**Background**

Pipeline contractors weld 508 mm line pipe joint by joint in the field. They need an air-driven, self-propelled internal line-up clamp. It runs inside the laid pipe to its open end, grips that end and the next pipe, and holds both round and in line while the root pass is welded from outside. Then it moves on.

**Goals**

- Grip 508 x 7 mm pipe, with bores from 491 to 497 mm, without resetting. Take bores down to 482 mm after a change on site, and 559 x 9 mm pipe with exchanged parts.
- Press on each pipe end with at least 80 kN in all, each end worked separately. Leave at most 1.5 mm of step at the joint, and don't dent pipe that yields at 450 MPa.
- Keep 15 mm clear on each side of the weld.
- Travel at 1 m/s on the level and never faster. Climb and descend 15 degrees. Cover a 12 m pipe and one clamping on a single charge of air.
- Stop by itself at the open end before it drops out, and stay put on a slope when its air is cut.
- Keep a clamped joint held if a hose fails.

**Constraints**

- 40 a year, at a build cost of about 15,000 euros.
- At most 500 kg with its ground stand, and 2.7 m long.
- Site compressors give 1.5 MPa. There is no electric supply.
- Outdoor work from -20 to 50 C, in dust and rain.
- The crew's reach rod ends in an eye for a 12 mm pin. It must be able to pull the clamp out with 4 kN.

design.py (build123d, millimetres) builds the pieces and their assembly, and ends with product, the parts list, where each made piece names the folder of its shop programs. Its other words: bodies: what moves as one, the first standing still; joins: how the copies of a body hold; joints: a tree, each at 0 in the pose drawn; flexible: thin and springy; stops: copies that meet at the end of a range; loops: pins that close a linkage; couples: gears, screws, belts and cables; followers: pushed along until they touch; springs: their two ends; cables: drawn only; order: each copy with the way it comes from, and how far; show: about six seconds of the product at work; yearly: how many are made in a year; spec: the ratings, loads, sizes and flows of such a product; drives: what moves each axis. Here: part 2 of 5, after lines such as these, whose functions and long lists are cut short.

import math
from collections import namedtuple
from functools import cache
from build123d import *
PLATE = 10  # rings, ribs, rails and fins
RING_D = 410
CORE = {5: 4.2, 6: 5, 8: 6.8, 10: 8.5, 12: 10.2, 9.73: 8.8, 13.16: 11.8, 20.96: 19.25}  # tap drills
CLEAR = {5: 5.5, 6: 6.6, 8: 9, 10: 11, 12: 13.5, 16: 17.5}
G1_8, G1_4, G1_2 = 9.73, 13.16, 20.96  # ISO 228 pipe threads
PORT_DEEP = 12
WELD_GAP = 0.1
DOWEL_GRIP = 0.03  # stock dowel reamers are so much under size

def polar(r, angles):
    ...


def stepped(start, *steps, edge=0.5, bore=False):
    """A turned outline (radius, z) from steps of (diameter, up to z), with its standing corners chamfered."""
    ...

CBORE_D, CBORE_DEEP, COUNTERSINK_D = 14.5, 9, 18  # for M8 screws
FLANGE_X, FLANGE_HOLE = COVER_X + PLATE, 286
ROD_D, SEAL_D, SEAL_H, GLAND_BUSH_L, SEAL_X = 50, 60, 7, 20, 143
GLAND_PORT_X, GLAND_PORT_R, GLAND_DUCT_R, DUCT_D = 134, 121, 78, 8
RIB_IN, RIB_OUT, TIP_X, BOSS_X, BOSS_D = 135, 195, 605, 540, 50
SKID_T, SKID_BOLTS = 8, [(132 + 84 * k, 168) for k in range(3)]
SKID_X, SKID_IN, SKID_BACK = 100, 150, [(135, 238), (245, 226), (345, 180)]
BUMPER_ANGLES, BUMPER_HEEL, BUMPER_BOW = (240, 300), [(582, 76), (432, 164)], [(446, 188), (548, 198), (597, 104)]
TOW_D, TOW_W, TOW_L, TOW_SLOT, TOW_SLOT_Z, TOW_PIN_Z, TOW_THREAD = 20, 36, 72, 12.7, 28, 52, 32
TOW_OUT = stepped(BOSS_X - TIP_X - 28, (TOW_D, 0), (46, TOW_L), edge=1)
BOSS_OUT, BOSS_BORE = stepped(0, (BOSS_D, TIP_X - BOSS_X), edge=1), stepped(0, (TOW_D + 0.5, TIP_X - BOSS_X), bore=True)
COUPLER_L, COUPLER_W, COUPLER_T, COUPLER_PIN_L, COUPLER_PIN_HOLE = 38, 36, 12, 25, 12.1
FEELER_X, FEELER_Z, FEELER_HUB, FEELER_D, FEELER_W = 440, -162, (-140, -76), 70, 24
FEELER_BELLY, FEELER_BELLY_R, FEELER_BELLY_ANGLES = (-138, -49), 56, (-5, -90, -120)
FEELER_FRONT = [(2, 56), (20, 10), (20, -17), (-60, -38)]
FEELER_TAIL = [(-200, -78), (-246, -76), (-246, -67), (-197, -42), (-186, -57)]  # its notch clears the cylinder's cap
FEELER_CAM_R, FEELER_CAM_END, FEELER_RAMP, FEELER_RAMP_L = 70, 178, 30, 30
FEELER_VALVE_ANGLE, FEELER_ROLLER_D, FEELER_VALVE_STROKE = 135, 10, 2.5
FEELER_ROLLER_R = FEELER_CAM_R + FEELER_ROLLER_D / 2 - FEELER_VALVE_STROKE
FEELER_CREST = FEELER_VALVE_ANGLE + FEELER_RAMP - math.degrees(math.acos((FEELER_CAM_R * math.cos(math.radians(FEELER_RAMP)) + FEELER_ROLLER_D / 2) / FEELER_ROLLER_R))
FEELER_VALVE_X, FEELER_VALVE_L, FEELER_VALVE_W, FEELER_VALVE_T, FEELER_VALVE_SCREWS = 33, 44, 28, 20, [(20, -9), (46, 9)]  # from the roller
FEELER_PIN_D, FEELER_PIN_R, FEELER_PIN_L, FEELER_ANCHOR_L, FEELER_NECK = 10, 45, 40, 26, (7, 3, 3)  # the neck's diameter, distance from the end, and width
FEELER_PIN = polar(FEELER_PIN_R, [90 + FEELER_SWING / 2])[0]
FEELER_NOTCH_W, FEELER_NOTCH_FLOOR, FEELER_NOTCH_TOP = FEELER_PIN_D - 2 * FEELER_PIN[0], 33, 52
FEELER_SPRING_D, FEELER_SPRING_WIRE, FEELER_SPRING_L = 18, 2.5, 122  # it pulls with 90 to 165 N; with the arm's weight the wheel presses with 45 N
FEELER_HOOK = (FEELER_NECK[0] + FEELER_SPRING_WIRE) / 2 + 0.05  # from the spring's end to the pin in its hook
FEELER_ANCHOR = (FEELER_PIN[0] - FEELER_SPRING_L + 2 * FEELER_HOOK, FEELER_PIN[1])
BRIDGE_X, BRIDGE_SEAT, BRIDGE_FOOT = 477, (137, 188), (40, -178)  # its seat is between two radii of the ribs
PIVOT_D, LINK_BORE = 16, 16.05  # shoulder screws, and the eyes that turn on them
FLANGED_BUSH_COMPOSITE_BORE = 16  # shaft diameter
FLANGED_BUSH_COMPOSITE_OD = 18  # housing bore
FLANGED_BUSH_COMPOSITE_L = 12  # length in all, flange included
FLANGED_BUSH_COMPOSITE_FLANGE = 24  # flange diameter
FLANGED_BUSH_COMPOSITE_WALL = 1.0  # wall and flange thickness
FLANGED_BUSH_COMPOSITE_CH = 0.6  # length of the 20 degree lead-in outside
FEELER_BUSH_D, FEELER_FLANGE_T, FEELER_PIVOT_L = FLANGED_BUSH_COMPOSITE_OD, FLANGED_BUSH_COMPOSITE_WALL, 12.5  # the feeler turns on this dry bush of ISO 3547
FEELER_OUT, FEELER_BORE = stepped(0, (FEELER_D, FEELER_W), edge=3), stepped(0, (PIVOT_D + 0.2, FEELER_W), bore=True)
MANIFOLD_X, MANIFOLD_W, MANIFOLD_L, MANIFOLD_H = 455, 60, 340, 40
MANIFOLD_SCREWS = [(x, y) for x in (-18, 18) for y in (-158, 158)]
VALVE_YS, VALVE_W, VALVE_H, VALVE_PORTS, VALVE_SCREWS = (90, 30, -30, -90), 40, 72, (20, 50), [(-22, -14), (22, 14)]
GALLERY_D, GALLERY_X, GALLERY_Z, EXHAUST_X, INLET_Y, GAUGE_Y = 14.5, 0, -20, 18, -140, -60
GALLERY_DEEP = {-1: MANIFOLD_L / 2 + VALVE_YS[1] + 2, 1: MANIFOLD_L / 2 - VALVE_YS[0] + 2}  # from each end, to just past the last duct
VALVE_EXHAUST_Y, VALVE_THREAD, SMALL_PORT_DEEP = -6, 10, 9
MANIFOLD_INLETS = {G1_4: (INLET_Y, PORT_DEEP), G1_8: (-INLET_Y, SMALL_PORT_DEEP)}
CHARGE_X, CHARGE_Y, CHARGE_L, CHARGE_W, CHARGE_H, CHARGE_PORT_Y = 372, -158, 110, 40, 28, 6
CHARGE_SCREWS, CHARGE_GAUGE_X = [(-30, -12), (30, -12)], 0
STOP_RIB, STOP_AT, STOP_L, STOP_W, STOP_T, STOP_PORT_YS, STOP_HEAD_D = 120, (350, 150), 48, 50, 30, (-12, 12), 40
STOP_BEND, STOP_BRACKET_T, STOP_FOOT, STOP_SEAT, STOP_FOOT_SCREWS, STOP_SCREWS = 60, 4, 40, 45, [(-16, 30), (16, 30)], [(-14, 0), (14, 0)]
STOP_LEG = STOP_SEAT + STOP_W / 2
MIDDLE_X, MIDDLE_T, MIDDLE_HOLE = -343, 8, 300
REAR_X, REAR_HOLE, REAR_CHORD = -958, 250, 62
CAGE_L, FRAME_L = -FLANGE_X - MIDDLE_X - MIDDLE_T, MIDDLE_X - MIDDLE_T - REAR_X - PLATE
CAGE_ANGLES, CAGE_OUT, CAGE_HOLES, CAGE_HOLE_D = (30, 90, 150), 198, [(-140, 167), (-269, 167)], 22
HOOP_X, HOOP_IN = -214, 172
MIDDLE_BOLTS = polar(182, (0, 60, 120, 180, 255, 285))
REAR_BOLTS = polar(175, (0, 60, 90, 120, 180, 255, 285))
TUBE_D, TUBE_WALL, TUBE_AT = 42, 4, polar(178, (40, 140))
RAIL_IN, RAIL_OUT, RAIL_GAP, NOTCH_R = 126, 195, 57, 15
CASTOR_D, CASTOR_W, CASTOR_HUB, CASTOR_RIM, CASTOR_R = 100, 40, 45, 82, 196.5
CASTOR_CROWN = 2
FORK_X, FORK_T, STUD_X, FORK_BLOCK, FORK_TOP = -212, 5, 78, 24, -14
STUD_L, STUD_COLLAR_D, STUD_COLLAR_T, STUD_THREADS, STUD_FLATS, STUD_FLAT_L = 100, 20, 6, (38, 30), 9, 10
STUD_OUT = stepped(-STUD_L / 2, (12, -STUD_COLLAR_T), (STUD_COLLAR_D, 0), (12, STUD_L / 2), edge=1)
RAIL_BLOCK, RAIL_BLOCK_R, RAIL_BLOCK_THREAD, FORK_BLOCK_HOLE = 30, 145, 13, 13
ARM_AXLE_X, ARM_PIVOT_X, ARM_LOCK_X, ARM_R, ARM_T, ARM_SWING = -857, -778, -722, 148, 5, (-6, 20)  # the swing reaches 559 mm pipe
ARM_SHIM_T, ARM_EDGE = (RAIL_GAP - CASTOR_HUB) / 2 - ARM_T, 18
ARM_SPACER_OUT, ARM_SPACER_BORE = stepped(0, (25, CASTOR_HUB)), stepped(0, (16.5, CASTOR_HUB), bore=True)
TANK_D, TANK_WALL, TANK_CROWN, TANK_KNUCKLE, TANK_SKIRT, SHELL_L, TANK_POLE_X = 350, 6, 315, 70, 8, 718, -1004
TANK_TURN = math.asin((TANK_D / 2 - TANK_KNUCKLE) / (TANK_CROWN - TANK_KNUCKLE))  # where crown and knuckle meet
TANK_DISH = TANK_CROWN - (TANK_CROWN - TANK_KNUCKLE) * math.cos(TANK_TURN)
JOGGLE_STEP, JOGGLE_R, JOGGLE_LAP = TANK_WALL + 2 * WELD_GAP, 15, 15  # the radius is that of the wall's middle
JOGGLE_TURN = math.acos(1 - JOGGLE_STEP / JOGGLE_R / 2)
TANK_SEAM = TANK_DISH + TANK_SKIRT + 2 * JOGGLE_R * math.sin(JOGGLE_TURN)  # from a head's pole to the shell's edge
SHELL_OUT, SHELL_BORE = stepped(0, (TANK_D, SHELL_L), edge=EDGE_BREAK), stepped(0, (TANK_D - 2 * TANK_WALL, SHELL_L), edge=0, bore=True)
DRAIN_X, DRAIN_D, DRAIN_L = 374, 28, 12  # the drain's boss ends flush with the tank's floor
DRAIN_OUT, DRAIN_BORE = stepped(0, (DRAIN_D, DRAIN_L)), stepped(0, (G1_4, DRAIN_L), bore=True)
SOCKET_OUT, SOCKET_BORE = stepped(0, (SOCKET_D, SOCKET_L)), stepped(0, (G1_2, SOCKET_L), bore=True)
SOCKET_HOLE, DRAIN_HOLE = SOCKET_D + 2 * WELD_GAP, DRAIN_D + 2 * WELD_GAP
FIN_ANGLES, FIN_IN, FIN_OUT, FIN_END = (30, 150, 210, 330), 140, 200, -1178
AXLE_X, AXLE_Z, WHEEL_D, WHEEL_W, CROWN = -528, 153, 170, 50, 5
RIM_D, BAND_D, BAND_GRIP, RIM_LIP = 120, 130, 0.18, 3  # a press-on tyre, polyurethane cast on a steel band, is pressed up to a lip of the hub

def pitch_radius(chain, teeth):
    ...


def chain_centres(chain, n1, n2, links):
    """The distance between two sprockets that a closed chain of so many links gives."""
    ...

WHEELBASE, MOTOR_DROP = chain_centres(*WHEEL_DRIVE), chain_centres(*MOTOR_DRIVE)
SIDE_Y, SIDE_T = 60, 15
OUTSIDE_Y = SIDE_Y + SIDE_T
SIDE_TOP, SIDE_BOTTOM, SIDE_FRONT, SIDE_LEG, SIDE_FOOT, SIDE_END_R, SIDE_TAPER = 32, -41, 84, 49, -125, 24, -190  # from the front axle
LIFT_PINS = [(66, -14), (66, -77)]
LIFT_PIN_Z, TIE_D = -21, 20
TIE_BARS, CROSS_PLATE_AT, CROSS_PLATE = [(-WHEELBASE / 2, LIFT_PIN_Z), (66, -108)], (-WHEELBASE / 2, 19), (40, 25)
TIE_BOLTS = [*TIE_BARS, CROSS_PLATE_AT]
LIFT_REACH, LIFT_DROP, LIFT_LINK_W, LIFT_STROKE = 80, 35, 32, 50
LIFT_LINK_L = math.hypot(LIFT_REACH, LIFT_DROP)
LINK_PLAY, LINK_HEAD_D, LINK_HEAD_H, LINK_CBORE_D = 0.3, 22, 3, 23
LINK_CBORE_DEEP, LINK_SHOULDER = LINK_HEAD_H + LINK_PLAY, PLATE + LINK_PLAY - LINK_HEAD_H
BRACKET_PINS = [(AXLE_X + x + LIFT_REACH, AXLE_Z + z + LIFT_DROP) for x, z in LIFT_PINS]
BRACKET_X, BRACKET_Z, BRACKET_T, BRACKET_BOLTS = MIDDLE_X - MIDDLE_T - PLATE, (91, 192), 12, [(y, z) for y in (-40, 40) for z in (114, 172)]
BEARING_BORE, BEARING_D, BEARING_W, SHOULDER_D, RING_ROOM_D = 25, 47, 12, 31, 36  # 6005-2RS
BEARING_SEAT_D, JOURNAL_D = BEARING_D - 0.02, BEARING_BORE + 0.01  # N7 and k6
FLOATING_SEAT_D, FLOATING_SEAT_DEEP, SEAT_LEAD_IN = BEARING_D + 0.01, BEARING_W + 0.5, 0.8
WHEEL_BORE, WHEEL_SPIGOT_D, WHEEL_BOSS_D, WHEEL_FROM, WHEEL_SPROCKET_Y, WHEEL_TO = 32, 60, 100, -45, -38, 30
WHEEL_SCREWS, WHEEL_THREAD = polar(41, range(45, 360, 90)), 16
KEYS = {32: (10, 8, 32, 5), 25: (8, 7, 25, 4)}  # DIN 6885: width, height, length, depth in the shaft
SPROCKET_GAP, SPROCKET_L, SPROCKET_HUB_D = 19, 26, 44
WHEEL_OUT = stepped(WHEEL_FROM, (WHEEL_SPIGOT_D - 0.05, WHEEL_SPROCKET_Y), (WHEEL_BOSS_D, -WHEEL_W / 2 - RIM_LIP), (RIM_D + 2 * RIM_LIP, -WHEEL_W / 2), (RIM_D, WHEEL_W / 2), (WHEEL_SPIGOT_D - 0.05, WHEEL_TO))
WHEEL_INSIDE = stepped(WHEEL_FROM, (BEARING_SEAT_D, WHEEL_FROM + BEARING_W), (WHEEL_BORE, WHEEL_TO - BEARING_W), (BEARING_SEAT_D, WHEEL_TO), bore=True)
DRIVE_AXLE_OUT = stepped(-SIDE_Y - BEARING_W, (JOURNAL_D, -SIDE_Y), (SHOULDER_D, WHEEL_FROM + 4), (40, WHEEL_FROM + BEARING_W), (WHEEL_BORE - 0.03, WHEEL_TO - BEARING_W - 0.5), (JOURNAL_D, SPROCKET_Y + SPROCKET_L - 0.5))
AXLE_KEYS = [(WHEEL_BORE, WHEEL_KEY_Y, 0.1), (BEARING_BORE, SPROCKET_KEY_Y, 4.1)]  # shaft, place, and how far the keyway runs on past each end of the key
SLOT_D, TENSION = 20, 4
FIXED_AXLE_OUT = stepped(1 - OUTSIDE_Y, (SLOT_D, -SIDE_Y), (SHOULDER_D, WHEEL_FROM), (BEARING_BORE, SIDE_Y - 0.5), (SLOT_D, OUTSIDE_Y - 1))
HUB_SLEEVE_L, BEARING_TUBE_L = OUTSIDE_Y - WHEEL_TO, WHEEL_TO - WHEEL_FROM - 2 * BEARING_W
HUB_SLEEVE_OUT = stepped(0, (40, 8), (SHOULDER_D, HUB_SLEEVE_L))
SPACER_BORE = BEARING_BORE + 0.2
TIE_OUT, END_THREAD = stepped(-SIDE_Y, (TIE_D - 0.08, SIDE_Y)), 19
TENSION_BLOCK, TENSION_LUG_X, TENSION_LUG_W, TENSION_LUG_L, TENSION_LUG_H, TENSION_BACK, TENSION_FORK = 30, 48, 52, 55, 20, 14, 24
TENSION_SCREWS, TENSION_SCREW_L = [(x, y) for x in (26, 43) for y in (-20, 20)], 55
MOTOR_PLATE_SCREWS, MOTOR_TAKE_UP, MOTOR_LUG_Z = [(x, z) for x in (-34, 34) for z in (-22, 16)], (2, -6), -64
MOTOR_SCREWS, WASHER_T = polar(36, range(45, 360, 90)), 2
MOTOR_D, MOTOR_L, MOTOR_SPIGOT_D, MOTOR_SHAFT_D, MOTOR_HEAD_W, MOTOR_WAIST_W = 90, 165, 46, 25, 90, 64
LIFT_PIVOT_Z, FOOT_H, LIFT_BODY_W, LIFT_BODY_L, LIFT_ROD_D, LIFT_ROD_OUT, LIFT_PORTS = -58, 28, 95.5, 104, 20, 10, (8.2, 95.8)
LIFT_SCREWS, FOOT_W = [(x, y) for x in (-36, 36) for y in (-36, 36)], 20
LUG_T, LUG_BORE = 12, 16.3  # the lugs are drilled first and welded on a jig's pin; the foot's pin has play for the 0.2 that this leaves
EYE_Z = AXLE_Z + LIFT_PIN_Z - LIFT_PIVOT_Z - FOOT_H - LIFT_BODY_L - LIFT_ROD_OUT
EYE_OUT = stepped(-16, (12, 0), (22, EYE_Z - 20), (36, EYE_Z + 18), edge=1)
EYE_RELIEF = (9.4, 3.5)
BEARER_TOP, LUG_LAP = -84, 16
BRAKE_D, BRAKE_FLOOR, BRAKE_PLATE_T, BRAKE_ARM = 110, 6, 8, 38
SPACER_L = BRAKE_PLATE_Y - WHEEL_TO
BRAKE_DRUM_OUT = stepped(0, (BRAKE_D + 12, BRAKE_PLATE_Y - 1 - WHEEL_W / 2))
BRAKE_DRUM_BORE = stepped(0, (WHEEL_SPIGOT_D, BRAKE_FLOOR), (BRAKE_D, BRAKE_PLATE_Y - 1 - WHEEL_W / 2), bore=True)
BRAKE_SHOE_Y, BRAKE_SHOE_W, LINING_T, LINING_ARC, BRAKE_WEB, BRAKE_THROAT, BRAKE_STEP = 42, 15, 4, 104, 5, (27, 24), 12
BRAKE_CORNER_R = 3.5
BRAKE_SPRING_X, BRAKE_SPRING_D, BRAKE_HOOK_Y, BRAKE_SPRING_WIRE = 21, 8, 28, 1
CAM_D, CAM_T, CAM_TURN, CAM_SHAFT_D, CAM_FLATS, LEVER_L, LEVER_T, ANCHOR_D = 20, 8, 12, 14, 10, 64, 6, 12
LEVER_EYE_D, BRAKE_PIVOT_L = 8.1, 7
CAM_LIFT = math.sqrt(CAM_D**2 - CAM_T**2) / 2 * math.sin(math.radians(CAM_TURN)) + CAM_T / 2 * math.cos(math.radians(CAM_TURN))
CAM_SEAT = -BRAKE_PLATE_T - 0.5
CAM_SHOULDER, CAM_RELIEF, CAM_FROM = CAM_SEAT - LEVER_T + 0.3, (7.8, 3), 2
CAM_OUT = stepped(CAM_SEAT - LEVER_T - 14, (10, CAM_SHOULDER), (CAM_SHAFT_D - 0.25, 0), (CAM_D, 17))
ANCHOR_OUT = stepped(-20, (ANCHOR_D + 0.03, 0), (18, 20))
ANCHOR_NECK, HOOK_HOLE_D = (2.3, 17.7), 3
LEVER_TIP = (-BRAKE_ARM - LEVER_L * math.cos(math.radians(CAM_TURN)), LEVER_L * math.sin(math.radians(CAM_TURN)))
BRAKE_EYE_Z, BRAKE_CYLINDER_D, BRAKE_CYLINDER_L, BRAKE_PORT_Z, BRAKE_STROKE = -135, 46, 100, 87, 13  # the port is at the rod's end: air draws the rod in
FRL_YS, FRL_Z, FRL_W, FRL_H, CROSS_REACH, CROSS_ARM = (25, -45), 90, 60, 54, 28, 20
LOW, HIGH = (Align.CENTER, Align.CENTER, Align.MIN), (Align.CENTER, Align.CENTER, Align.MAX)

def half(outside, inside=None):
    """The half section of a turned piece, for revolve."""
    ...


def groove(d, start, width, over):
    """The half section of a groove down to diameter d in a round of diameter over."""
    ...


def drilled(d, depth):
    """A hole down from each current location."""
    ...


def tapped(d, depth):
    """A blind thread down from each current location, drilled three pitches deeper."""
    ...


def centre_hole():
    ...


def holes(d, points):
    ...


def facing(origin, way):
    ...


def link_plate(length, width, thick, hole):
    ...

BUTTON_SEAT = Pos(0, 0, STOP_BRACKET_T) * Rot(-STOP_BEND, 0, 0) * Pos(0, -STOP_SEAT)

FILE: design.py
@cache
def make_button_bracket():
    t, way = STOP_BRACKET_T, math.radians(STOP_BEND)
    tip, heel = (-STOP_LEG * math.cos(way), t + STOP_LEG * math.sin(way)), (-t * math.tan(way / 2), 0)
    with BuildPart() as bracket:
        with BuildSketch(Plane.YZ) as section:
            Polygon((STOP_FOOT, 0), (STOP_FOOT, t), (0, t), tip, (tip[0] - t * math.sin(way), tip[1] - t * math.cos(way)), heel, align=None)
            fillet(section.vertices().sort_by_distance((0, t))[0], t)
            fillet(section.vertices().sort_by_distance(heel)[0], 2 * t)
        extrude(amount=STOP_L / 2, both=True)
        with Locations(*[Pos(x, y, t) for x, y in STOP_FOOT_SCREWS], *[BUTTON_SEAT * Pos(x, y) for x, y in STOP_SCREWS]):
            drilled(CLEAR[6], t)
    return bracket.part


@cache
def make_nose_skid():
    with BuildPart() as skid:
        with BuildSketch() as outline:
            with BuildLine():
                Polyline(SKID_BACK[2], (SKID_BACK[2][0] - 22, SKID_IN), (SKID_X, SKID_IN), (SKID_X, SKID_BACK[0][1]), SKID_BACK[0])
                ThreePointArc(*SKID_BACK)
            make_face()
            fillet(outline.vertices().group_by(Axis.X)[0] + outline.vertices().group_by(Axis.X)[-1], 6)
            holes(CLEAR[10], SKID_BOLTS)
        extrude(amount=SKID_T / 2, both=True)
    return skid.part


@cache
def make_nose_bumper():
    with BuildPart() as bumper:
        with BuildSketch():
            with BuildLine():
                Polyline(BUMPER_BOW[2], *BUMPER_HEEL, BUMPER_BOW[0])
                ThreePointArc(*BUMPER_BOW)
            make_face()
        extrude(amount=PLATE / 2, both=True)
    return bumper.part


@cache
def make_nose_boss():
    with BuildPart() as boss:
        revolve(half(BOSS_OUT, BOSS_BORE), Axis.Z)
    return boss.part


@cache
def make_tow_clevis():
    with BuildPart() as clevis:
        revolve(half(TOW_OUT), Axis.Z)
        with BuildSketch():
            Circle(TOW_W)
            Rectangle(TOW_W, TOW_W, mode=Mode.SUBTRACT)
        extrude(amount=TOW_L, mode=Mode.SUBTRACT)
        with Locations((0, 0, TOW_SLOT_Z)):
            Box(TOW_SLOT, 2 * TOW_W, TOW_L, align=LOW, mode=Mode.SUBTRACT)
        with Locations(facing((-TOW_W / 2, 0, TOW_PIN_Z), (-1, 0, 0))):
            drilled(10, TOW_W)  # tapped in the far prong, on which the screw's shoulder seats
            drilled(COUPLER_PIN_HOLE, TOW_W / 2)
        with Locations(facing((0, 0, TOW_OUT[0][1]), (0, 0, -1))):
            centre_hole()
    return clevis.part


@cache
def make_rod_coupler():
    return link_plate(COUPLER_L, COUPLER_W, COUPLER_T, 12.5)


@cache
def make_feeler_bridge():
    right = [Vector(r, -PLATE / 2 - WELD_GAP).rotate(Axis.Z, BUMPER_ANGLES[1]) for r in BRIDGE_SEAT] + [Vector(BRIDGE_FOOT)]
    with BuildPart() as bridge:
        with BuildSketch():
            Polygon(*[(p.X, p.Y) for p in right], *[(-p.X, p.Y) for p in right[::-1]], align=None)
        extrude(amount=PLATE)
    return bridge.part


FEELER_VALVE = Rot(0, 0, FEELER_VALVE_ANGLE) * Pos(FEELER_ROLLER_R, 0)
FEELER_LUG_THREADS = [tuple((FEELER_VALVE * Pos(x, y)).position)[:2] for x, y in FEELER_VALVE_SCREWS]


@cache
def make_feeler_lug():
    """It is drilled before it is welded; its holes lie well clear of the seam."""
    root, foot, back = BRIDGE_X - FEELER_X, BRIDGE_FOOT[1] - FEELER_Z, FEELER_ANCHOR[0] - 12
    with BuildPart() as lug:
        with BuildSketch() as outline:
            Polygon((root, foot), (root, 38), (28, FEELER_NOTCH_TOP), (-30, FEELER_NOTCH_TOP), (-54, 87), (-98, 87), (back, FEELER_NOTCH_TOP), (back, 32), (-60, foot), align=None)
            fillet(outline.vertices().filter_by(lambda v: v.X < root - 1), 6)
            with Locations((0, FEELER_NOTCH_FLOOR)):
                RectangleRounded(FEELER_NOTCH_W, 30, 3, align=(Align.CENTER, Align.MIN), mode=Mode.SUBTRACT)
            holes(12, [(0, 0)])
            holes(FEELER_PIN_D - DOWEL_GRIP, [FEELER_ANCHOR])
            holes(5, FEELER_LUG_THREADS)
        extrude(amount=PLATE)
    return lug.part


@cache
def make_feeler_arm():
    belly = [Vector(FEELER_BELLY) + p for p in polar(FEELER_BELLY_R, FEELER_BELLY_ANGLES)]
    cam = polar(FEELER_CAM_R, (FEELER_CAM_END, (FEELER_CAM_END + FEELER_CREST) / 2, FEELER_CREST))
    ramp = Vector(cam[2]) + polar(FEELER_RAMP_L, [FEELER_CREST - 90 - FEELER_RAMP])[0]
    with BuildPart() as arm:
        with BuildSketch() as outline:
            with BuildLine():
                Polyline(cam[2], ramp, *FEELER_FRONT, belly[0])
                ThreePointArc(*belly)
                Polyline(belly[2], *FEELER_TAIL, cam[0])
                ThreePointArc(*cam)
            make_face()
            fillet([outline.vertices().sort_by_distance(p)[0] for p in FEELER_FRONT], 10)
            fillet([outline.vertices().sort_by_distance(p)[0] for p in (*FEELER_TAIL, belly[0], cam[0])], 4)
            holes(FEELER_BUSH_D, [(0, 0)])
            holes(12, [FEELER_HUB])
            holes(FEELER_PIN_D - DOWEL_GRIP, [FEELER_PIN])
        extrude(amount=PLATE)
        with Locations((0, 0, PLATE)):
            Cone(FEELER_BUSH_D / 2, FEELER_BUSH_D / 2 + FEELER_FLANGE_T, FEELER_FLANGE_T, align=HIGH, mode=Mode.SUBTRACT)  # it leads the bush in, and clears its flange's bend
    return arm.part


@cache
def make_feeler_spring():
    with BuildPart() as spring:
        with BuildSketch():
            Circle(FEELER_SPRING_D / 2)
            holes(FEELER_SPRING_D - 2 * FEELER_SPRING_WIRE, [(0, 0)])
        extrude(amount=FEELER_SPRING_L)
        with Locations(*[(0, side * (FEELER_SPRING_D + FEELER_SPRING_WIRE) / 2, z) for side in SIDES for z in (0, FEELER_SPRING_L)]):
            Box(FEELER_SPRING_D, FEELER_SPRING_D, 2 * (FEELER_HOOK + FEELER_PIN_D / 2 + 1), mode=Mode.SUBTRACT)  # its hooks are one wire thick
    return spring.part


@cache
def make_feeler_wheel():
    with BuildPart() as wheel:
        revolve(half(FEELER_OUT, FEELER_BORE), Axis.Z)
    return wheel.part


@cache
def make_valve_manifold():
    with BuildPart() as block:
        Box(MANIFOLD_W, MANIFOLD_L, MANIFOLD_H, align=HIGH)
        for way, deep in GALLERY_DEEP.items():
            with Locations(facing((GALLERY_X, way * MANIFOLD_L / 2, GALLERY_Z), (0, way, 0))):
                drilled(GALLERY_D, deep)
                drilled(16, PORT_DEEP)  # M16 x 1.5, plugged
                with Locations((0, 0, -deep)):
                    Cone(0, GALLERY_D / 2, GALLERY_D / 2 / math.tan(math.radians(59)), align=HIGH, mode=Mode.SUBTRACT)  # the drill's point
        with Locations(*MANIFOLD_SCREWS):
            drilled(CLEAR[8], MANIFOLD_H)
        with Locations(*[(GALLERY_X, y) for y in VALVE_YS]):
            drilled(DUCT_D, -GALLERY_Z)
        with Locations(*[(EXHAUST_X, y + VALVE_EXHAUST_Y) for y in VALVE_YS]):
            drilled(CORE[G1_4], MANIFOLD_H)
        with Locations(*[(x, y + dy) for y in VALVE_YS for x, dy in VALVE_SCREWS]):
            tapped(5, VALVE_THREAD)
        with Locations(*[facing((EXHAUST_X, y + VALVE_EXHAUST_Y, -MANIFOLD_H), (0, 0, -1)) for y in VALVE_YS]):
            drilled(G1_4, PORT_DEEP)
        for d, (y, deep) in MANIFOLD_INLETS.items():
            with Locations(facing((-MANIFOLD_W / 2, y, GALLERY_Z), (-1, 0, 0))):
                drilled(d, deep)
                drilled(CORE[d], MANIFOLD_W / 2 + GALLERY_X)
        with Locations(facing((MANIFOLD_W / 2, GAUGE_Y, GALLERY_Z), (1, 0, 0))):
            drilled(G1_8, SMALL_PORT_DEEP)
            drilled(CORE[G1_8], MANIFOLD_W / 2 - GALLERY_X)
    return block.part


@cache
def make_charge_block():
    with BuildPart() as block:
        Box(CHARGE_L, CHARGE_W, CHARGE_H, align=LOW)
        for way in (1, -1):
            with Locations(facing((way * CHARGE_L / 2, CHARGE_PORT_Y, CHARGE_H / 2), (way, 0, 0))):
                drilled(G1_4, PORT_DEEP)
                drilled(CORE[G1_4], CHARGE_L / 2)
        with Locations(*[(x, y, CHARGE_H) for x, y in CHARGE_SCREWS]):
            drilled(CLEAR[6], CHARGE_H)
        with Locations((CHARGE_GAUGE_X, CHARGE_PORT_Y, CHARGE_H)):
            drilled(G1_8, SMALL_PORT_DEEP)
            drilled(CORE[G1_8], CHARGE_H / 2)
    return block.part


# ======== Cage and drive frame
@cache
def make_middle_ring():
    with BuildPart() as ring:
        with BuildSketch():
            Circle(RING_D / 2)
            holes(MIDDLE_HOLE, [(0, 0)])
            with Locations((0, BRACKET_Z[0])):
                RectangleRounded(2 * OUTSIDE_Y, 70, 8, align=(Align.CENTER, Align.MIN))  # seat of the link bracket
            holes(CLEAR[10], MIDDLE_BOLTS + BRACKET_BOLTS)
        extrude(amount=MIDDLE_T)
    return ring.part


@cache
def make_cage_rib():
    with BuildPart() as rib:
        with BuildSketch():
            with Locations((-FLANGE_X, RIB_IN)):
                Rectangle(CAGE_L, CAGE_OUT - RIB_IN, align=(Align.MAX, Align.MIN))
            holes(CAGE_HOLE_D, CAGE_HOLES)
        extrude(amount=PLATE / 2, both=True)
    return rib.part


@cache
def make_cage_hoop():
    with BuildPart() as hoop:
        with BuildSketch():
            Circle(CAGE_OUT + 2)
            holes(2 * HOOP_IN, [(0, 0)])
            for angle, side in ((CAGE_ANGLES[0], 1), (CAGE_ANGLES[1], -1)):  # it lies between two ribs
                with Locations(Rot(0, 0, angle) * Pos(0, side * (PLATE / 2 + RING_D / 2 + 0.05))):
                    Rectangle(2 * RING_D, RING_D, mode=Mode.INTERSECT)
        extrude(amount=MIDDLE_T)
    return hoop.part


def rail_plate(start, length, axle_x, bolts):
    with BuildPart() as rail:
        with BuildSketch():
            with Locations((start, RAIL_IN)):
                Rectangle(length, RAIL_OUT - RAIL_IN, align=(Align.MAX, Align.MIN))
            holes(2 * NOTCH_R, [(axle_x, CASTOR_R)])  # clears the axle bolt
            for d, point in bolts:
                holes(CLEAR[d], [point])
        extrude(amount=PLATE / 2, both=True)
    return rail.part


@cache
def make_cage_rail():
    return rail_plate(-FLANGE_X, CAGE_L, FORK_X, [(10, (FORK_X + x, RAIL_BLOCK_R)) for x in (-STUD_X, STUD_X)])


@cache
def make_frame_rail():
    return rail_plate(MIDDLE_X - MIDDLE_T, FRAME_L, ARM_AXLE_X, [(16, (ARM_PIVOT_X, ARM_R)), (10, (ARM_LOCK_X, ARM_R))])


@cache
def make_tank_ring():
    with BuildPart() as ring:
        with BuildSketch():
            Circle(RING_D / 2)
            holes(REAR_HOLE, [(0, 0)])
            holes(CLEAR[10], REAR_BOLTS)
        extrude(amount=PLATE)
    return ring.part


@cache
def make_rear_ring():
    with BuildPart() as ring:
        add(make_tank_ring())
        with BuildSketch():
            Circle(REAR_HOLE / 2 + 5)
            split(bisect_by=Plane.ZX.offset(REAR_CHORD))  # carries the air treatment
            holes(CLEAR[8], [(y, FRL_Z) for y in FRL_YS])
        extrude(amount=PLATE)
    return ring.part


@cache
def make_frame_tube():
    with BuildPart() as tube:
        with BuildSketch():
            Circle(TUBE_D / 2)
            holes(TUBE_D - 2 * TUBE_WALL, [(0, 0)])
        extrude(amount=FRAME_L)
    return tube.part


@cache
def make_lift_bearer():
    a, b = [(RAIL_IN - WELD_GAP + way * (RAIL_GAP / 2 + PLATE)) / math.sqrt(2) for way in (1, -1)]  # its ends lie on the rails' inner edges
    right = [(b, -a), (a, -b), (a - 11, -b), (b + 20, BEARER_TOP)]
    with BuildPart() as bearer:
        with BuildSketch():
            Polygon(*right, *[(-x, y) for x, y in right[::-1]], align=None)
        extrude(amount=PLATE / 2, both=True)
    return bearer.part


@cache
def make_lift_lug():
    seat = BEARER_TOP - LIFT_PIVOT_Z
    with BuildPart() as lug:
        with BuildSketch():
            Circle(15)
            Polygon((-24, seat - LUG_LAP), (24, seat - LUG_LAP), (15, 0), (-15, 0), align=None)
            with Locations((0, seat)):
                Rectangle(PLATE + 4 * WELD_GAP, LUG_LAP, align=(Align.CENTER, Align.MAX), mode=Mode.SUBTRACT)
            holes(LUG_BORE, [(0, 0)])
        extrude(amount=LUG_T / 2, both=True)
    return lug.part


@cache
def make_lift_foot_plate():
    with BuildPart() as plate:
        with BuildSketch():
            RectangleRounded(LIFT_BODY_W, LIFT_BODY_W, 9)
            holes(CLEAR[10], LIFT_SCREWS)
        extrude(amount=PLATE)
    return plate.part


@cache
def make_lift_foot_eye():
    with BuildPart() as eye:
        with BuildSketch():
            Circle(LIFT_LINK_W / 2)
            Rectangle(LIFT_LINK_W, FOOT_H - PLATE, align=(Align.CENTER, Align.MIN))
            holes(LINK_BORE, [(0, 0)])
        extrude(amount=FOOT_W / 2, both=True)
    return eye.part


# ======== Support wheels
@cache
def make_rail_block():
    with BuildPart() as block:
        Box(RAIL_BLOCK, RAIL_BLOCK, RAIL_GAP)
        Cylinder(12 / 2, RAIL_BLOCK, rotation=(90, 0, 0), mode=Mode.SUBTRACT)
        with Locations(*[facing((0, 0, way * RAIL_GAP / 2), (0, 0, way)) for way in (1, -1)]):
            tapped(10, RAIL_BLOCK_THREAD)
    return block.part


@cache
def make_fork_stud():
    with BuildPart() as stud:
        revolve(half(STUD_OUT), Axis.Z)
        with Locations(*[(0, way * (STUD_FLATS / 2 + 5), STUD_L / 2) for way in (1, -1)]):
            Box(STUD_COLLAR_D, 10, STUD_FLAT_L, align=HIGH, mode=Mode.SUBTRACT)
    return stud.part


@cache
def make_fork_cheek():
    end = STUD_X + FORK_BLOCK / 2
    with BuildPart() as cheek:
        with BuildSketch() as outline:
            Polygon((-end, FORK_TOP), (end, FORK_TOP), (end, FORK_TOP + FORK_BLOCK), (62, FORK_TOP + FORK_BLOCK), (24, 42), (-24, 42), (-62, FORK_TOP + FORK_BLOCK), (-end, FORK_TOP + FORK_BLOCK), align=None)
            fillet(outline.vertices().group_by(Axis.Y)[-1], 12)
            holes(12.5, [(0, 0), (0, 24)])  # the outer hole is for 559 mm pipe
        extrude(amount=FORK_T / 2, both=True)
    return cheek.part

@cache
def make_fork_block():
    with BuildPart() as block:
        Box(FORK_BLOCK, FORK_BLOCK, CASTOR_HUB)
        Cylinder(FORK_BLOCK_HOLE / 2, FORK_BLOCK, rotation=(90, 0, 0), mode=Mode.SUBTRACT)
    return block.part


@cache
def make_arm_cheek():
    x, y, lock = ARM_AXLE_X - ARM_PIVOT_X, CASTOR_R - ARM_R, ARM_LOCK_X - ARM_PIVOT_X
    with BuildPart() as cheek:
        with BuildSketch() as outline:
            Polygon((-16, -ARM_EDGE), (lock + ARM_EDGE, -ARM_EDGE), (lock + ARM_EDGE, y), (lock - 6, y + 22), (x - 22, y + 22), (x - 22, y - 12), align=None)
            fillet(outline.vertices().group_by(Axis.X)[0], 18)
            holes(16.5, [(0, 0)])
            holes(12.5, [(x, y)])
            SlotArc(Edge.make_circle(lock, start_angle=ARM_SWING[0], end_angle=ARM_SWING[1]), CLEAR[10], mode=Mode.SUBTRACT)
        extrude(amount=ARM_T / 2, both=True)
    return cheek.part


@cache
def make_arm_shim():
    lock = ARM_LOCK_X - ARM_PIVOT_X
    with BuildPart() as shim:
        with BuildSketch():
            with Locations((-ARM_EDGE, -ARM_EDGE)):
                RectangleRounded(lock + 2 * ARM_EDGE, RAIL_OUT - ARM_R + ARM_EDGE, 4, align=Align.MIN)
            holes(CLEAR[16], [(0, 0)])
            holes(CLEAR[10], [(lock, 0)])
        extrude(amount=ARM_SHIM_T / 2, both=True)
    return shim.part


@cache
def make_arm_spacer():
    with BuildPart() as spacer:
        revolve(half(ARM_SPACER_OUT, ARM_SPACER_BORE), Axis.Z)
    return spacer.part


# ======== Tank
def dish(inset, start=0):
    """A dished head's outline, inset from its outer face, from radius start to the knuckle's end: two arcs of three points. The pole is at z = 0."""
    crown = lambda a: ((TANK_CROWN - inset) * math.sin(a), TANK_CROWN - (TANK_CROWN - inset) * math.cos(a))
    knuckle = lambda a: (TANK_D / 2 - TANK_KNUCKLE + (TANK_KNUCKLE - inset) * math.sin(a), TANK_DISH - (TANK_KNUCKLE - inset) * math.cos(a))
    first = math.asin(start / (TANK_CROWN - inset))
    return [crown(a) for a in (first, (first + TANK_TURN) / 2, TANK_TURN)], [knuckle(a) for a in (TANK_TURN, (TANK_TURN + math.pi / 2) / 2, math.pi / 2)]


def joggle(inset):
    """The step in a head's rim, inset from its outer face: two arcs of three points."""
    first, second = JOGGLE_R + TANK_WALL / 2 - inset, JOGGLE_R - TANK_WALL / 2 + inset
    leave = lambda a: (TANK_D / 2 - inset - first * (1 - math.cos(a)), TANK_DISH + TANK_SKIRT + first * math.sin(a))
    meet = lambda a: (TANK_D / 2 - inset - JOGGLE_STEP + second * (1 - math.cos(a)), TANK_SEAM - second * math.sin(a))
    angles = (0, JOGGLE_TURN / 2, JOGGLE_TURN)
    return [leave(a) for a in angles], [meet(a) for a in angles[::-1]]


@cache
def make_tank_end():
    rim = [(TANK_D / 2 - JOGGLE_STEP - inset, TANK_SEAM + JOGGLE_LAP) for inset in (0, TANK_WALL)]
    with BuildPart() as head:
        with BuildSketch(Plane.XZ):
            with BuildLine():
                for inset, edge in zip((0, TANK_WALL), rim):
                    crown, knuckle, leave, meet = *dish(inset), *joggle(inset)
                    for arc in (crown, knuckle, leave, meet):
                        ThreePointArc(*arc)
                    Line(knuckle[2], leave[0])
                    Line(meet[2], edge)
                Line((0, 0), (0, TANK_WALL))
                Line(*rim)
            make_face()
        revolve(axis=Axis.Z)
    return head.part


@cache
def make_tank_head():
    with BuildPart() as head:
        add(make_tank_end())
        Cylinder(SOCKET_HOLE / 2, 4 * TANK_WALL, mode=Mode.SUBTRACT)
    return head.part


@cache
def make_tank_shell():
    with BuildPart() as shell:
        revolve(half(SHELL_OUT, SHELL_BORE), Axis.Z)
        with Locations(facing((0, -TANK_D / 2, DRAIN_X), (0, -1, 0))):
            drilled(DRAIN_HOLE, 3 * TANK_WALL)
    return shell.part


@cache
def make_tank_socket():
    with BuildPart() as socket:
        revolve(half(SOCKET_OUT, SOCKET_BORE), Axis.Z)
    return socket.part


@cache
def make_drain_boss():
    with BuildPart() as boss:
        revolve(half(DRAIN_OUT, DRAIN_BORE), Axis.Z)
    return boss.part


@cache
def make_tank_fin():
    knuckle = [(TANK_POLE_X - z, r) for r, z in dish(-WELD_GAP)[1]]
    root, seat = REAR_X - PLATE, TANK_D / 2 + WELD_GAP
    with BuildPart() as fin:
        with BuildSketch():
            with BuildLine():
                ThreePointArc(*knuckle)
                Polyline(knuckle[2], (FIN_END, seat), (FIN_END, FIN_OUT - 5), (FIN_END + 5, FIN_OUT), (root, FIN_OUT), (root, FIN_IN), knuckle[0])
            make_face()
        extrude(amount=PLATE / 2, both=True)
    return fin.part


# ======== Carrier; plates are drawn with x along the pipe and y up, round pieces with z across the pipe
@cache
def make_bracket_base():
    with BuildPart() as base:
        with BuildSketch():
            with Locations((0, BRACKET_Z[0])):
                Rectangle(2 * OUTSIDE_Y, BRACKET_Z[1] - BRACKET_Z[0], align=(Align.CENTER, Align.MIN))
            holes(CLEAR[10], BRACKET_BOLTS)
        extrude(amount=PLATE)
    return base.part


@cache
def make_bracket_cheek():
    with BuildPart() as cheek:
        with BuildSketch() as outline:
            with Locations((BRACKET_X, BRACKET_Z[0])):
                Rectangle(BRACKET_X - BRACKET_PINS[0][0] + 20, BRACKET_Z[1] - BRACKET_Z[0], align=(Align.MAX, Align.MIN))
            fillet(outline.vertices().group_by(Axis.X)[0], 18)
            holes(12, BRACKET_PINS)
        extrude(amount=BRACKET_T / 2, both=True)
    return cheek.part


@cache
def make_lift_link():
    with BuildPart() as link:
        add(link_plate(LIFT_LINK_L, LIFT_LINK_W, PLATE, LINK_BORE))
        with Locations(*[(x, 0, PLATE / 2) for x in (0, LIFT_LINK_L)]):
            drilled(LINK_CBORE_D, LINK_CBORE_DEEP)
    return link.part


SIDE_THREADS = [(TENSION_LUG_X - WHEELBASE + x, z) for x, z in TENSION_SCREWS]


def side_plate():
    """What both side plates share; the front axle is at the origin."""
    with BuildPart() as plate:
        with BuildSketch() as outline:
            with BuildLine():
                Polyline((-WHEELBASE, -SIDE_END_R), (SIDE_TAPER + 20, SIDE_BOTTOM), (SIDE_LEG, SIDE_BOTTOM), (SIDE_LEG, SIDE_FOOT), (SIDE_FRONT, SIDE_FOOT), (SIDE_FRONT, SIDE_TOP), (SIDE_TAPER, SIDE_TOP), (-WHEELBASE, SIDE_END_R))
                ThreePointArc((-WHEELBASE, SIDE_END_R), (-WHEELBASE - SIDE_END_R, 0), (-WHEELBASE, -SIDE_END_R))
            make_face()
            fillet(outline.vertices().filter_by(lambda v: v.X > 0), 8)
            with Locations((-WHEELBASE, 0)):
                SlotCenterToCenter(2 * TENSION, SLOT_D + 0.4, mode=Mode.SUBTRACT)
            holes(12, LIFT_PINS)
            holes(10.5, TIE_BOLTS)
            holes(6, SIDE_THREADS)
        extrude(amount=SIDE_T)
    return plate.part


@cache
def make_chain_side_plate():
    with BuildPart() as plate:
        add(side_plate())
        Cylinder(FLOATING_SEAT_D / 2, FLOATING_SEAT_DEEP, align=LOW, mode=Mode.SUBTRACT)
        Cone(FLOATING_SEAT_D / 2 + SEAT_LEAD_IN, FLOATING_SEAT_D / 2, SEAT_LEAD_IN, align=LOW, mode=Mode.SUBTRACT)
        Cylinder(RING_ROOM_D / 2, BEARING_W + 1, align=LOW, mode=Mode.SUBTRACT)  # clears the inner ring
    return plate.part


@cache
def make_brake_side_plate():
    with BuildPart() as plate:
        add(side_plate())
        Cylinder(BEARING_SEAT_D / 2, BEARING_W, align=LOW, mode=Mode.SUBTRACT)
        with BuildSketch():
            Circle(40 / 2)
            with Locations((BRAKE_ARM - WHEELBASE, 0)):
                SlotCenterToCenter(2 * TENSION, ANCHOR_D + 0.4)  # takes the brake's torque
            with Locations(*[(x, z + sum(MOTOR_TAKE_UP) / 2) for x, z in MOTOR_PLATE_SCREWS]):
                SlotCenterToCenter(MOTOR_TAKE_UP[0] - MOTOR_TAKE_UP[1], CLEAR[10], rotation=90)
        extrude(amount=SIDE_T, mode=Mode.SUBTRACT)
    return plate.part


MOTOR_PLATE_HOLES = [(x, y - MOTOR_DROP) for x, y in MOTOR_SCREWS]
MOTOR_PLATE_THREADS = {10: MOTOR_PLATE_SCREWS, 6: [(y, MOTOR_LUG_Z - x) for x, y in TENSION_SCREWS]}


@cache
def make_motor_plate():
    with BuildPart() as plate:
        with BuildSketch():
            with Locations((0, SIDE_TOP)):
                RectangleRounded(MOTOR_HEAD_W, 68, 12, align=(Align.CENTER, Align.MAX))
            Rectangle(MOTOR_WAIST_W, MOTOR_DROP, align=(Align.CENTER, Align.MAX))
            with Locations((0, -MOTOR_DROP)):
                Circle(MOTOR_D / 2 + 3)
            with Locations((0, -sum(MOTOR_TAKE_UP) / 2)):
                SlotCenterToCenter(MOTOR_TAKE_UP[0] - MOTOR_TAKE_UP[1], RING_ROOM_D, rotation=90, mode=Mode.SUBTRACT)  # its rim keeps the bearing in
            for d, points in MOTOR_PLATE_THREADS.items():
                holes(d, points)
            holes(MOTOR_SPIGOT_D + 0.3, [(0, -MOTOR_DROP)])
        extrude(amount=-PLATE)
        with Locations(*[facing((x, y, -PLATE), (0, 0, -1)) for x, y in MOTOR_PLATE_HOLES]):
            CounterSinkHole(CLEAR[8] / 2, COUNTERSINK_D / 2, counter_sink_angle=90)
    return plate.part


@cache
def make_tie_bar():
    with BuildPart() as bar:
        revolve(half(TIE_OUT), Axis.Z)
        with Locations(*[facing((0, 0, way * SIDE_Y), (0, 0, way)) for way in (1, -1)]):
            tapped(10, END_THREAD)
    return bar.part


@cache
def make_cross_plate():
    with BuildPart() as plate:
        Box(*CROSS_PLATE, 2 * SIDE_Y)
        with Locations(*[facing((0, 0, way * SIDE_Y), (0, 0, way)) for way in (1, -1)]):
            tapped(10, END_THREAD)
    return plate.part


@cache
def make_rod_eye():
    with BuildPart() as eye:
        revolve(half(EYE_OUT), Axis.Z)
        revolve(groove(EYE_RELIEF[0], -EYE_RELIEF[1], EYE_RELIEF[1], 12), Axis.Z, mode=Mode.SUBTRACT)
        with Locations((0, 0, EYE_Z)):
            Cylinder(TIE_D / 2, 40, rotation=(90, 0, 0), mode=Mode.SUBTRACT)
    return eye.part


def keyway_top(d):
    _, height, _, depth = KEYS[d]
    return d / 2 - depth + height + 0.3


def key_seat(d, z, run_on=0.1):
    """The plan of a keyway on the +x side of a shaft of diameter d, at its floor."""
    width, _, length, depth = KEYS[d]
    with BuildSketch(Plane.YZ.offset(d / 2 - depth)) as seat:
        with Locations((0, z)):
            SlotOverall(length + 2 * run_on, width, rotation=90)
    return seat.sketch


@cache
def make_wheel_hub():
    with BuildPart() as hub:
        revolve(half(WHEEL_OUT, WHEEL_INSIDE), Axis.Z)
        Box(keyway_top(WHEEL_BORE), KEYS[WHEEL_BORE][0], 4 * WHEEL_W, align=(Align.MIN, Align.CENTER, Align.CENTER), mode=Mode.SUBTRACT)
        with Locations(*[facing((x, y, z), (0, 0, way)) for x, y in WHEEL_SCREWS for z, way in ((WHEEL_SPROCKET_Y, -1), (WHEEL_W / 2, 1))]):
            tapped(8, WHEEL_THREAD)
    return hub.part


TREAD_ARC = [(WHEEL_D / 2 - CROWN, -WHEEL_W / 2), (WHEEL_D / 2, 0), (WHEEL_D / 2 - CROWN, WHEEL_W / 2)]


@cache
def make_wheel_tread():
    with BuildPart() as tread:
        with BuildSketch(Plane.XZ):
            with BuildLine():
                ThreePointArc(*TREAD_ARC)
                Polyline(TREAD_ARC[2], (BAND_D / 2, WHEEL_W / 2), (BAND_D / 2, -WHEEL_W / 2), TREAD_ARC[0])
            make_face()
        revolve(axis=Axis.Z)
    return tread.part


@cache
def make_drive_axle():
    with BuildPart() as axle:
        revolve(half(DRIVE_AXLE_OUT), Axis.Z)
        for d, z, run_on in AXLE_KEYS:
            extrude(key_seat(d, z, run_on), amount=KEYS[d][3] + 1, mode=Mode.SUBTRACT)
        with Locations((0, 0, DRIVE_AXLE_OUT[-1][1])):
            tapped(10, END_THREAD + 2)
    return axle.part


@cache
def make_fixed_axle():
    with BuildPart() as axle:
        revolve(half(FIXED_AXLE_OUT), Axis.Z)
        with Locations(*[facing((0, 0, way * (OUTSIDE_Y - 1)), (0, 0, way)) for way in (1, -1)]):
            tapped(10, END_THREAD)
    return axle.part


def spacer_outlines(length, outside=None):
    return outside or stepped(0, (SHOULDER_D, length)), stepped(0, (SPACER_BORE, length), bore=True)


@cache
def make_hub_sleeve():
    with BuildPart() as sleeve:
        revolve(half(*spacer_outlines(HUB_SLEEVE_L, HUB_SLEEVE_OUT)), Axis.Z)
    return sleeve.part


@cache
def make_axle_spacer():
    with BuildPart() as spacer:
        revolve(half(*spacer_outlines(SPACER_L)), Axis.Z)
    return spacer.part


@cache
def make_sprocket_spacer():
    with BuildPart() as spacer:
        revolve(half(*spacer_outlines(SPROCKET_GAP)), Axis.Z)
    return spacer.part


@cache
def make_bearing_tube():
    with BuildPart() as tube:
        revolve(half(*spacer_outlines(BEARING_TUBE_L)), Axis.Z)
    return tube.part


@cache
def make_tension_block():
    with BuildPart() as block:
        Box(TENSION_BLOCK, TENSION_BLOCK, SIDE_T, align=LOW)
        Cylinder(10.5 / 2, SIDE_T, align=LOW, mode=Mode.SUBTRACT)
    return block.part


@cache
def make_tension_lug():
    with BuildPart() as lug:
        with BuildSketch():
            RectangleRounded(TENSION_LUG_W, TENSION_LUG_L, 3, align=(Align.MIN, Align.CENTER))
            with Locations((TENSION_BACK, 0)):
                RectangleRounded(TENSION_LUG_W, TENSION_FORK, 3, align=(Align.MIN, Align.CENTER), mode=Mode.SUBTRACT)
            holes(CLEAR[6], TENSION_SCREWS)
        extrude(amount=TENSION_LUG_H)
        with Locations(facing((0, 0, TENSION_LUG_H / 2), (-1, 0, 0))):
            drilled(8, TENSION_BACK)
    return lug.part


# ======== Brake
@cache
def make_brake_drum():
    with BuildPart() as drum:
        revolve(half(BRAKE_DRUM_OUT, BRAKE_DRUM_BORE), Axis.Z)
        with Locations(*[(x, y, BRAKE_FLOOR) for x, y in WHEEL_SCREWS]):
            CounterSinkHole(CLEAR[8] / 2, COUNTERSINK_D / 2, depth=BRAKE_FLOOR, counter_sink_angle=90)
    return drum.part


@cache
def make_brake_plate():
    x, y = LEVER_TIP[0], BRAKE_EYE_Z
    with BuildPart() as plate:
        with BuildSketch() as outline:
            Polygon((10, -40), (-60, 0), (-60, y + 12), (x - 14, y + 12), (x - 14, y - 14), (-30, y - 14), align=None)  # the tail carries the cylinder
            fillet(outline.vertices().filter_by(lambda v: v.Y < y + 20), 6)
            Circle(BRAKE_D / 2 + 7)
            holes(SPACER_BORE, [(0, 0)])
            holes(ANCHOR_D, [(BRAKE_ARM, 0)])
            holes(CAM_SHAFT_D, [(-BRAKE_ARM, 0)])
            holes(8, [(x, y)])
        extrude(amount=BRAKE_PLATE_T)
    return plate.part


@cache
def make_brake_shoe():
    reach, throat = BRAKE_THROAT
    with BuildPart() as shoe:
        with BuildSketch() as outline:
            Circle(BRAKE_D / 2 - LINING_T)
            Polygon((-60, CAM_LIFT), (-reach, CAM_LIFT), (-reach, throat), (reach, throat), (reach, 1.5), (60, 1.5), (60, 60), (-60, 60), align=None, mode=Mode.INTERSECT)
            fillet(outline.vertices().filter_by(lambda v: abs(v.Y - throat) < 0.01), BRAKE_CORNER_R)
            holes(ANCHOR_D + 0.1, [(BRAKE_ARM, 0)])
            holes(HOOK_HOLE_D, [(x, BRAKE_HOOK_Y) for x in (-BRAKE_SPRING_X, BRAKE_SPRING_X)])
        extrude(amount=BRAKE_SHOE_W / 2, both=True)
        with BuildSketch(Plane.XY.offset(BRAKE_WEB / 2), Plane.XY.offset(-BRAKE_SHOE_W / 2)):  # a thin web for the springs' hooks
            with Locations((0, throat)):
                RectangleRounded(2 * reach, 2 * BRAKE_STEP, BRAKE_CORNER_R)
        extrude(amount=(BRAKE_SHOE_W - BRAKE_WEB) / 2, mode=Mode.SUBTRACT)
    return shoe.part


@cache
def make_brake_cam():
    with BuildPart() as cam:
        revolve(half(CAM_OUT), Axis.Z)
        revolve(groove(CAM_RELIEF[0], CAM_SHOULDER - CAM_RELIEF[1], CAM_RELIEF[1], 10), Axis.Z, mode=Mode.SUBTRACT)
        with Locations(*[(0, way * (CAM_T / 2 + 5), CAM_FROM) for way in (1, -1)]):
            Box(CAM_D, 10, CAM_D, align=LOW, mode=Mode.SUBTRACT)
        with Locations(*[(0, way * (CAM_FLATS / 2 + 5), CAM_SEAT) for way in (1, -1)]):
            Box(CAM_D, 10, CAM_D, align=HIGH, mode=Mode.SUBTRACT)
    return cam.part


@cache
def make_brake_anchor():
    with BuildPart() as anchor:
        revolve(half(ANCHOR_OUT), Axis.Z)
        revolve(groove(ANCHOR_D, ANCHOR_NECK[0], ANCHOR_NECK[1] - ANCHOR_NECK[0], 18), Axis.Z, mode=Mode.SUBTRACT)
    return anchor.part


@cache
def make_brake_lever():
    with BuildPart() as lever:
        with BuildSketch():
            Circle(12)
            with Locations((-LEVER_L, 0)):
                Circle(8)
            Polygon((0, -12), (0, 12), (-LEVER_L, 8), (-LEVER_L, -8), align=None)
            with BuildSketch(mode=Mode.SUBTRACT):
                Circle(CAM_SHAFT_D / 2 + 0.1)
                Rectangle(CAM_D, CAM_FLATS + 0.15, mode=Mode.INTERSECT)
            holes(LEVER_EYE_D, [(-LEVER_L, 0)])
        extrude(amount=LEVER_T / 2, both=True)
    return lever.part


@cache
def make_brake_spring():
    with BuildPart() as spring:
        with BuildSketch():
            Circle(BRAKE_SPRING_D / 2)
            holes(BRAKE_SPRING_D - 2 * BRAKE_SPRING_WIRE, [(0, 0)])
        extrude(amount=2 * BRAKE_THROAT[1])
    return spring.part


# ======== Bought parts
FLATS = {8: 13, 10: 16, 12: 18, 16: 24, 20: 30, 24: 36}
CAP_HEAD = {5: (8.5, 4), 6: (10, 5), 8: (13, 6), 10: (16, 8), 12: (18, 10)}  # diameter and socket
HEX_HEAD = {8: 5.3, 10: 6.4, 12: 7.5, 16: 10}
NUT_H, THIN_NUT_H = {8: 6.8, 10: 8.4, 12: 10.8, 16: 14.8, 20: 18, 24: 21.5}, {16: 8, 20: 10}


def hexagon(flats, z=0):
    with BuildSketch(Plane.XY.offset(z)) as outline:
        RegularPolygon(flats / 2, 6, major_radius=False)
    return outline.sketch


def crowned(flats, start, height):
    """The half section of what is turned off a hexagon's corners."""
    r, lip = flats / 2, 0.06 * flats
    return half([(flats, start), (flats, start + height)], [(r, start), (1.16 * r, start + lip), (1.16 * r, start + height - lip), (r, start + height)])


@cache
def make_cap_screw(d, length):
    with BuildPart() as screw:
        revolve(half(stepped(-length, (d, 0), (CAP_HEAD[d][0], d))), Axis.Z)
        extrude(hexagon(CAP_HEAD[d][1], d), amount=-0.55 * d, mode=Mode.SUBTRACT)
    return screw.part


@cache
def make_countersunk_screw(length):
    with BuildPart() as screw:
        revolve(half([(3.2, -length), (4, 0.8 - length), (4, -4.96), (8.96, 0)]), Axis.Z)
        extrude(hexagon(5), amount=-3.5, mode=Mode.SUBTRACT)
    return screw.part


@cache
def make_hex_bolt(d, length):
    with BuildPart() as bolt:
        extrude(hexagon(FLATS[d]), amount=HEX_HEAD[d])
        revolve(crowned(FLATS[d], 0, HEX_HEAD[d]), Axis.Z, mode=Mode.SUBTRACT)
        revolve(half([(d / 2 - 0.6, -length), (d / 2, 0.6 - length), (d / 2, 0)]), Axis.Z)
    return bolt.part


@cache
def make_nut(d, kind="plain"):
    height = THIN_NUT_H[d] if kind == "thin" else NUT_H[d]
    with BuildPart() as nut:
        extrude(hexagon(FLATS[d]), amount=height)
        revolve(crowned(FLATS[d], 0, height), Axis.Z, mode=Mode.SUBTRACT)
        if kind == "locking":
            Cylinder(0.47 * FLATS[d], height + 0.3 * d, align=LOW)
        Cylinder(d / 2, 4 * d, mode=Mode.SUBTRACT)
    return nut.part


@cache
def make_shoulder_screw(d, length, thread, thread_length, head=None):
    # Ordered with shoulder and thread cut to length, most of them shorter than those of ISO 7379
    head = head or (d + 8 if d > 12 else d + 6, 0.7 * d)
    with BuildPart() as screw:
        revolve(half(stepped(-length - thread_length, (thread, -length), (d - 0.03, 0), head, edge=0.3)), Axis.Z)
        extrude(hexagon(d / 2, head[1]), amount=-0.4 * d, mode=Mode.SUBTRACT)
    return screw.part


@cache
def make_neck_pin(length):
    d, end, width = FEELER_NECK
    with BuildPart() as pin:
        revolve(half(stepped(0, (FEELER_PIN_D, length), edge=0.6)), Axis.Z)
        revolve(groove(d, length - end - width, width, FEELER_PIN_D), Axis.Z, mode=Mode.SUBTRACT)
    return pin.part


@cache
def make_flanged_bush_composite_bush():
    lead = FLANGED_BUSH_COMPOSITE_CH * math.tan(math.radians(20))
    with BuildPart() as bush:
        with Locations((0, 0, FLANGED_BUSH_COMPOSITE_WALL - FLANGED_BUSH_COMPOSITE_L)):
            Cylinder(FLANGED_BUSH_COMPOSITE_OD / 2, FLANGED_BUSH_COMPOSITE_L, align=(Align.CENTER, Align.CENTER, Align.MIN))
        chamfer(bush.edges().filter_by(GeomType.CIRCLE).sort_by(Axis.Z)[0], FLANGED_BUSH_COMPOSITE_CH, lead, reference=bush.faces().filter_by(GeomType.CYLINDER)[0])
        Cylinder(FLANGED_BUSH_COMPOSITE_FLANGE / 2, FLANGED_BUSH_COMPOSITE_WALL, align=(Align.CENTER, Align.CENTER, Align.MIN))
        Cylinder(FLANGED_BUSH_COMPOSITE_BORE / 2, 3 * FLANGED_BUSH_COMPOSITE_L, mode=Mode.SUBTRACT)
        fillet(bush.edges().filter_by(GeomType.CIRCLE).group_by(Axis.Z)[-1].sort_by(SortBy.RADIUS)[0], 0.9 * FLANGED_BUSH_COMPOSITE_WALL)  # the bend
        with Locations((0, -FLANGED_BUSH_COMPOSITE_FLANGE / 2, 0)):
            Box(0.1 + 0.008 * FLANGED_BUSH_COMPOSITE_OD, FLANGED_BUSH_COMPOSITE_FLANGE, 3 * FLANGED_BUSH_COMPOSITE_L, mode=Mode.SUBTRACT)  # the joint
    return bush.part


@cache
def make_dowel(d, length):
    with BuildPart() as pin:
        revolve(half(stepped(0, (d, length), edge=d / 10)), Axis.Z)
    return pin.part


@cache
def make_ring(bore, d, length):
    """A bush or a washer."""
    with BuildPart() as ring:
        revolve(half(stepped(0, (d, length), edge=0.3), stepped(0, (bore, length), edge=0.3, bore=True)), Axis.Z)
    return ring.part


@cache
def make_o_ring(bore, cord):
    with BuildPart() as ring:
        Torus((bore + cord) / 2, cord / 2)
    return ring.part


@cache
def make_rod_seal():
    r, w = ROD_D / 2, (SEAL_D - ROD_D) / 2
    with BuildPart() as seal:
        revolve(half([(r + w - 0.2, 0), (r + w, SEAL_H - 1), (r + w - 0.6, SEAL_H), (r + 3.5, SEAL_H), (r + w / 2, 4)], [(r + 0.2, 0), (r - 0.7, SEAL_H - 1), (r, SEAL_H), (r + 1.5, SEAL_H)]), Axis.Z)  # its inner lip presses on the rod
    return seal.part


@cache
def make_bearing_inner():
    return make_ring(BEARING_BORE, 32, BEARING_W)


@cache
def make_bearing_outer():
    with BuildPart() as ring:
        revolve(half(stepped(0, (BEARING_D, BEARING_W), edge=0.3), stepped(0, (40, 0.3), (32.4, BEARING_W - 0.3), (40, BEARING_W), edge=0, bore=True)), Axis.Z)
    return ring.part


@cache
def make_key(d, square=False):
    width, height, length, depth = KEYS[d]
    with BuildPart() as key:
        with BuildSketch(Plane.YZ.offset(d / 2 - depth)):
            if square:
                Rectangle(width, length)
            else:
                SlotOverall(length, width, rotation=90)
        extrude(amount=height)
    return key.part


@cache
def make_support_wheel_centre():
    with BuildPart() as centre:
        revolve(half([(22, -22), (22, -14), (36, -14), (36, -CASTOR_W / 2), (CASTOR_RIM / 2, -CASTOR_W / 2), (CASTOR_RIM / 2, CASTOR_W / 2), (36, CASTOR_W / 2), (36, 14), (22, 14), (22, 22)], stepped(-22, (32, -12), (28, 12), (32, 22), edge=0, bore=True)), Axis.Z)
    return centre.part


@cache
def make_support_wheel_tread():
    edges = [(CASTOR_D / 2 - CASTOR_CROWN, way * CASTOR_W / 2) for way in (1, -1)]
    with BuildPart() as tread:
        with BuildSketch(Plane.XZ) as section:
            with BuildLine():
                ThreePointArc(edges[0], (CASTOR_D / 2, 0), edges[1])
                Polyline(edges[1], (CASTOR_RIM / 2, -CASTOR_W / 2), (CASTOR_RIM / 2, CASTOR_W / 2), edges[0])
            make_face()
            fillet(section.vertices().group_by(Axis.X)[-1], 3)
        revolve(axis=Axis.Z)
    return tread.part


@cache
def make_support_wheel_bearings():
    with BuildPart() as bearings:
        revolve(half(stepped(-CASTOR_HUB / 2, (18, -21.7), (31.96, -12.1), (18, 12.1), (31.96, 21.7), (18, CASTOR_HUB / 2), edge=0), stepped(-CASTOR_HUB / 2, (12.1, CASTOR_HUB / 2), edge=0, bore=True)), Axis.Z)
    return bearings.part


def chain_pins(chain, n1, n2, links):
    """The pins of a chain round a sprocket at the origin and another on +x."""
    r1, r2, centres = pitch_radius(chain, n1), pitch_radius(chain, n2), chain_centres(chain, n1, n2, links)
    a = math.asin((r1 - r2) / centres)
    run, wrap, pins = centres * math.cos(a) / chain.pitch, n2 * (0.5 - a / math.pi), []
    for s in range(links):
        if s < run:
            pins.append(Vector(r1 * math.sin(a), r1 * math.cos(a)) + Vector(math.cos(a), -math.sin(a)) * s * chain.pitch)
        elif s < run + wrap:
            pins.append(Vector(centres, 0) + Vector(0, r2).rotate(Axis.Z, -math.degrees(a) - (s - run) * 360 / n2))
        elif s < 2 * run + wrap:
            pins.append(Vector(centres + r2 * math.sin(a), -r2 * math.cos(a)) - Vector(math.cos(a), math.sin(a)) * (s - run - wrap) * chain.pitch)
        else:
            pins.append(Vector(0, -r1).rotate(Axis.Z, math.degrees(a) - (s - 2 * run - wrap) * 360 / n1))
    return pins


@cache
def make_chain(chain, n1, n2, links):
    pins = chain_pins(chain, n1, n2, links)
    plates = [Location((p + q) / 2, (0, 0, math.degrees(math.atan2(q.Y - p.Y, q.X - p.X)))) for p, q in zip(pins, pins[1:] + pins[:1])]
    with BuildPart() as loop:
        with BuildSketch():
            with Locations(*pins):
                Circle(chain.roller / 2)
        extrude(amount=chain.inner / 2, both=True)
        for layer, height in enumerate((chain.height, chain.height - 1)):  # inner and outer plates
            z = chain.inner / 2 + layer * chain.plate
            with BuildSketch(Plane.XY.offset(z), Plane.XY.offset(-z - chain.plate)):
                with Locations(*plates[layer::2]):
                    SlotCenterToCenter(chain.pitch, height)
            extrude(amount=chain.plate)
    return loop.part
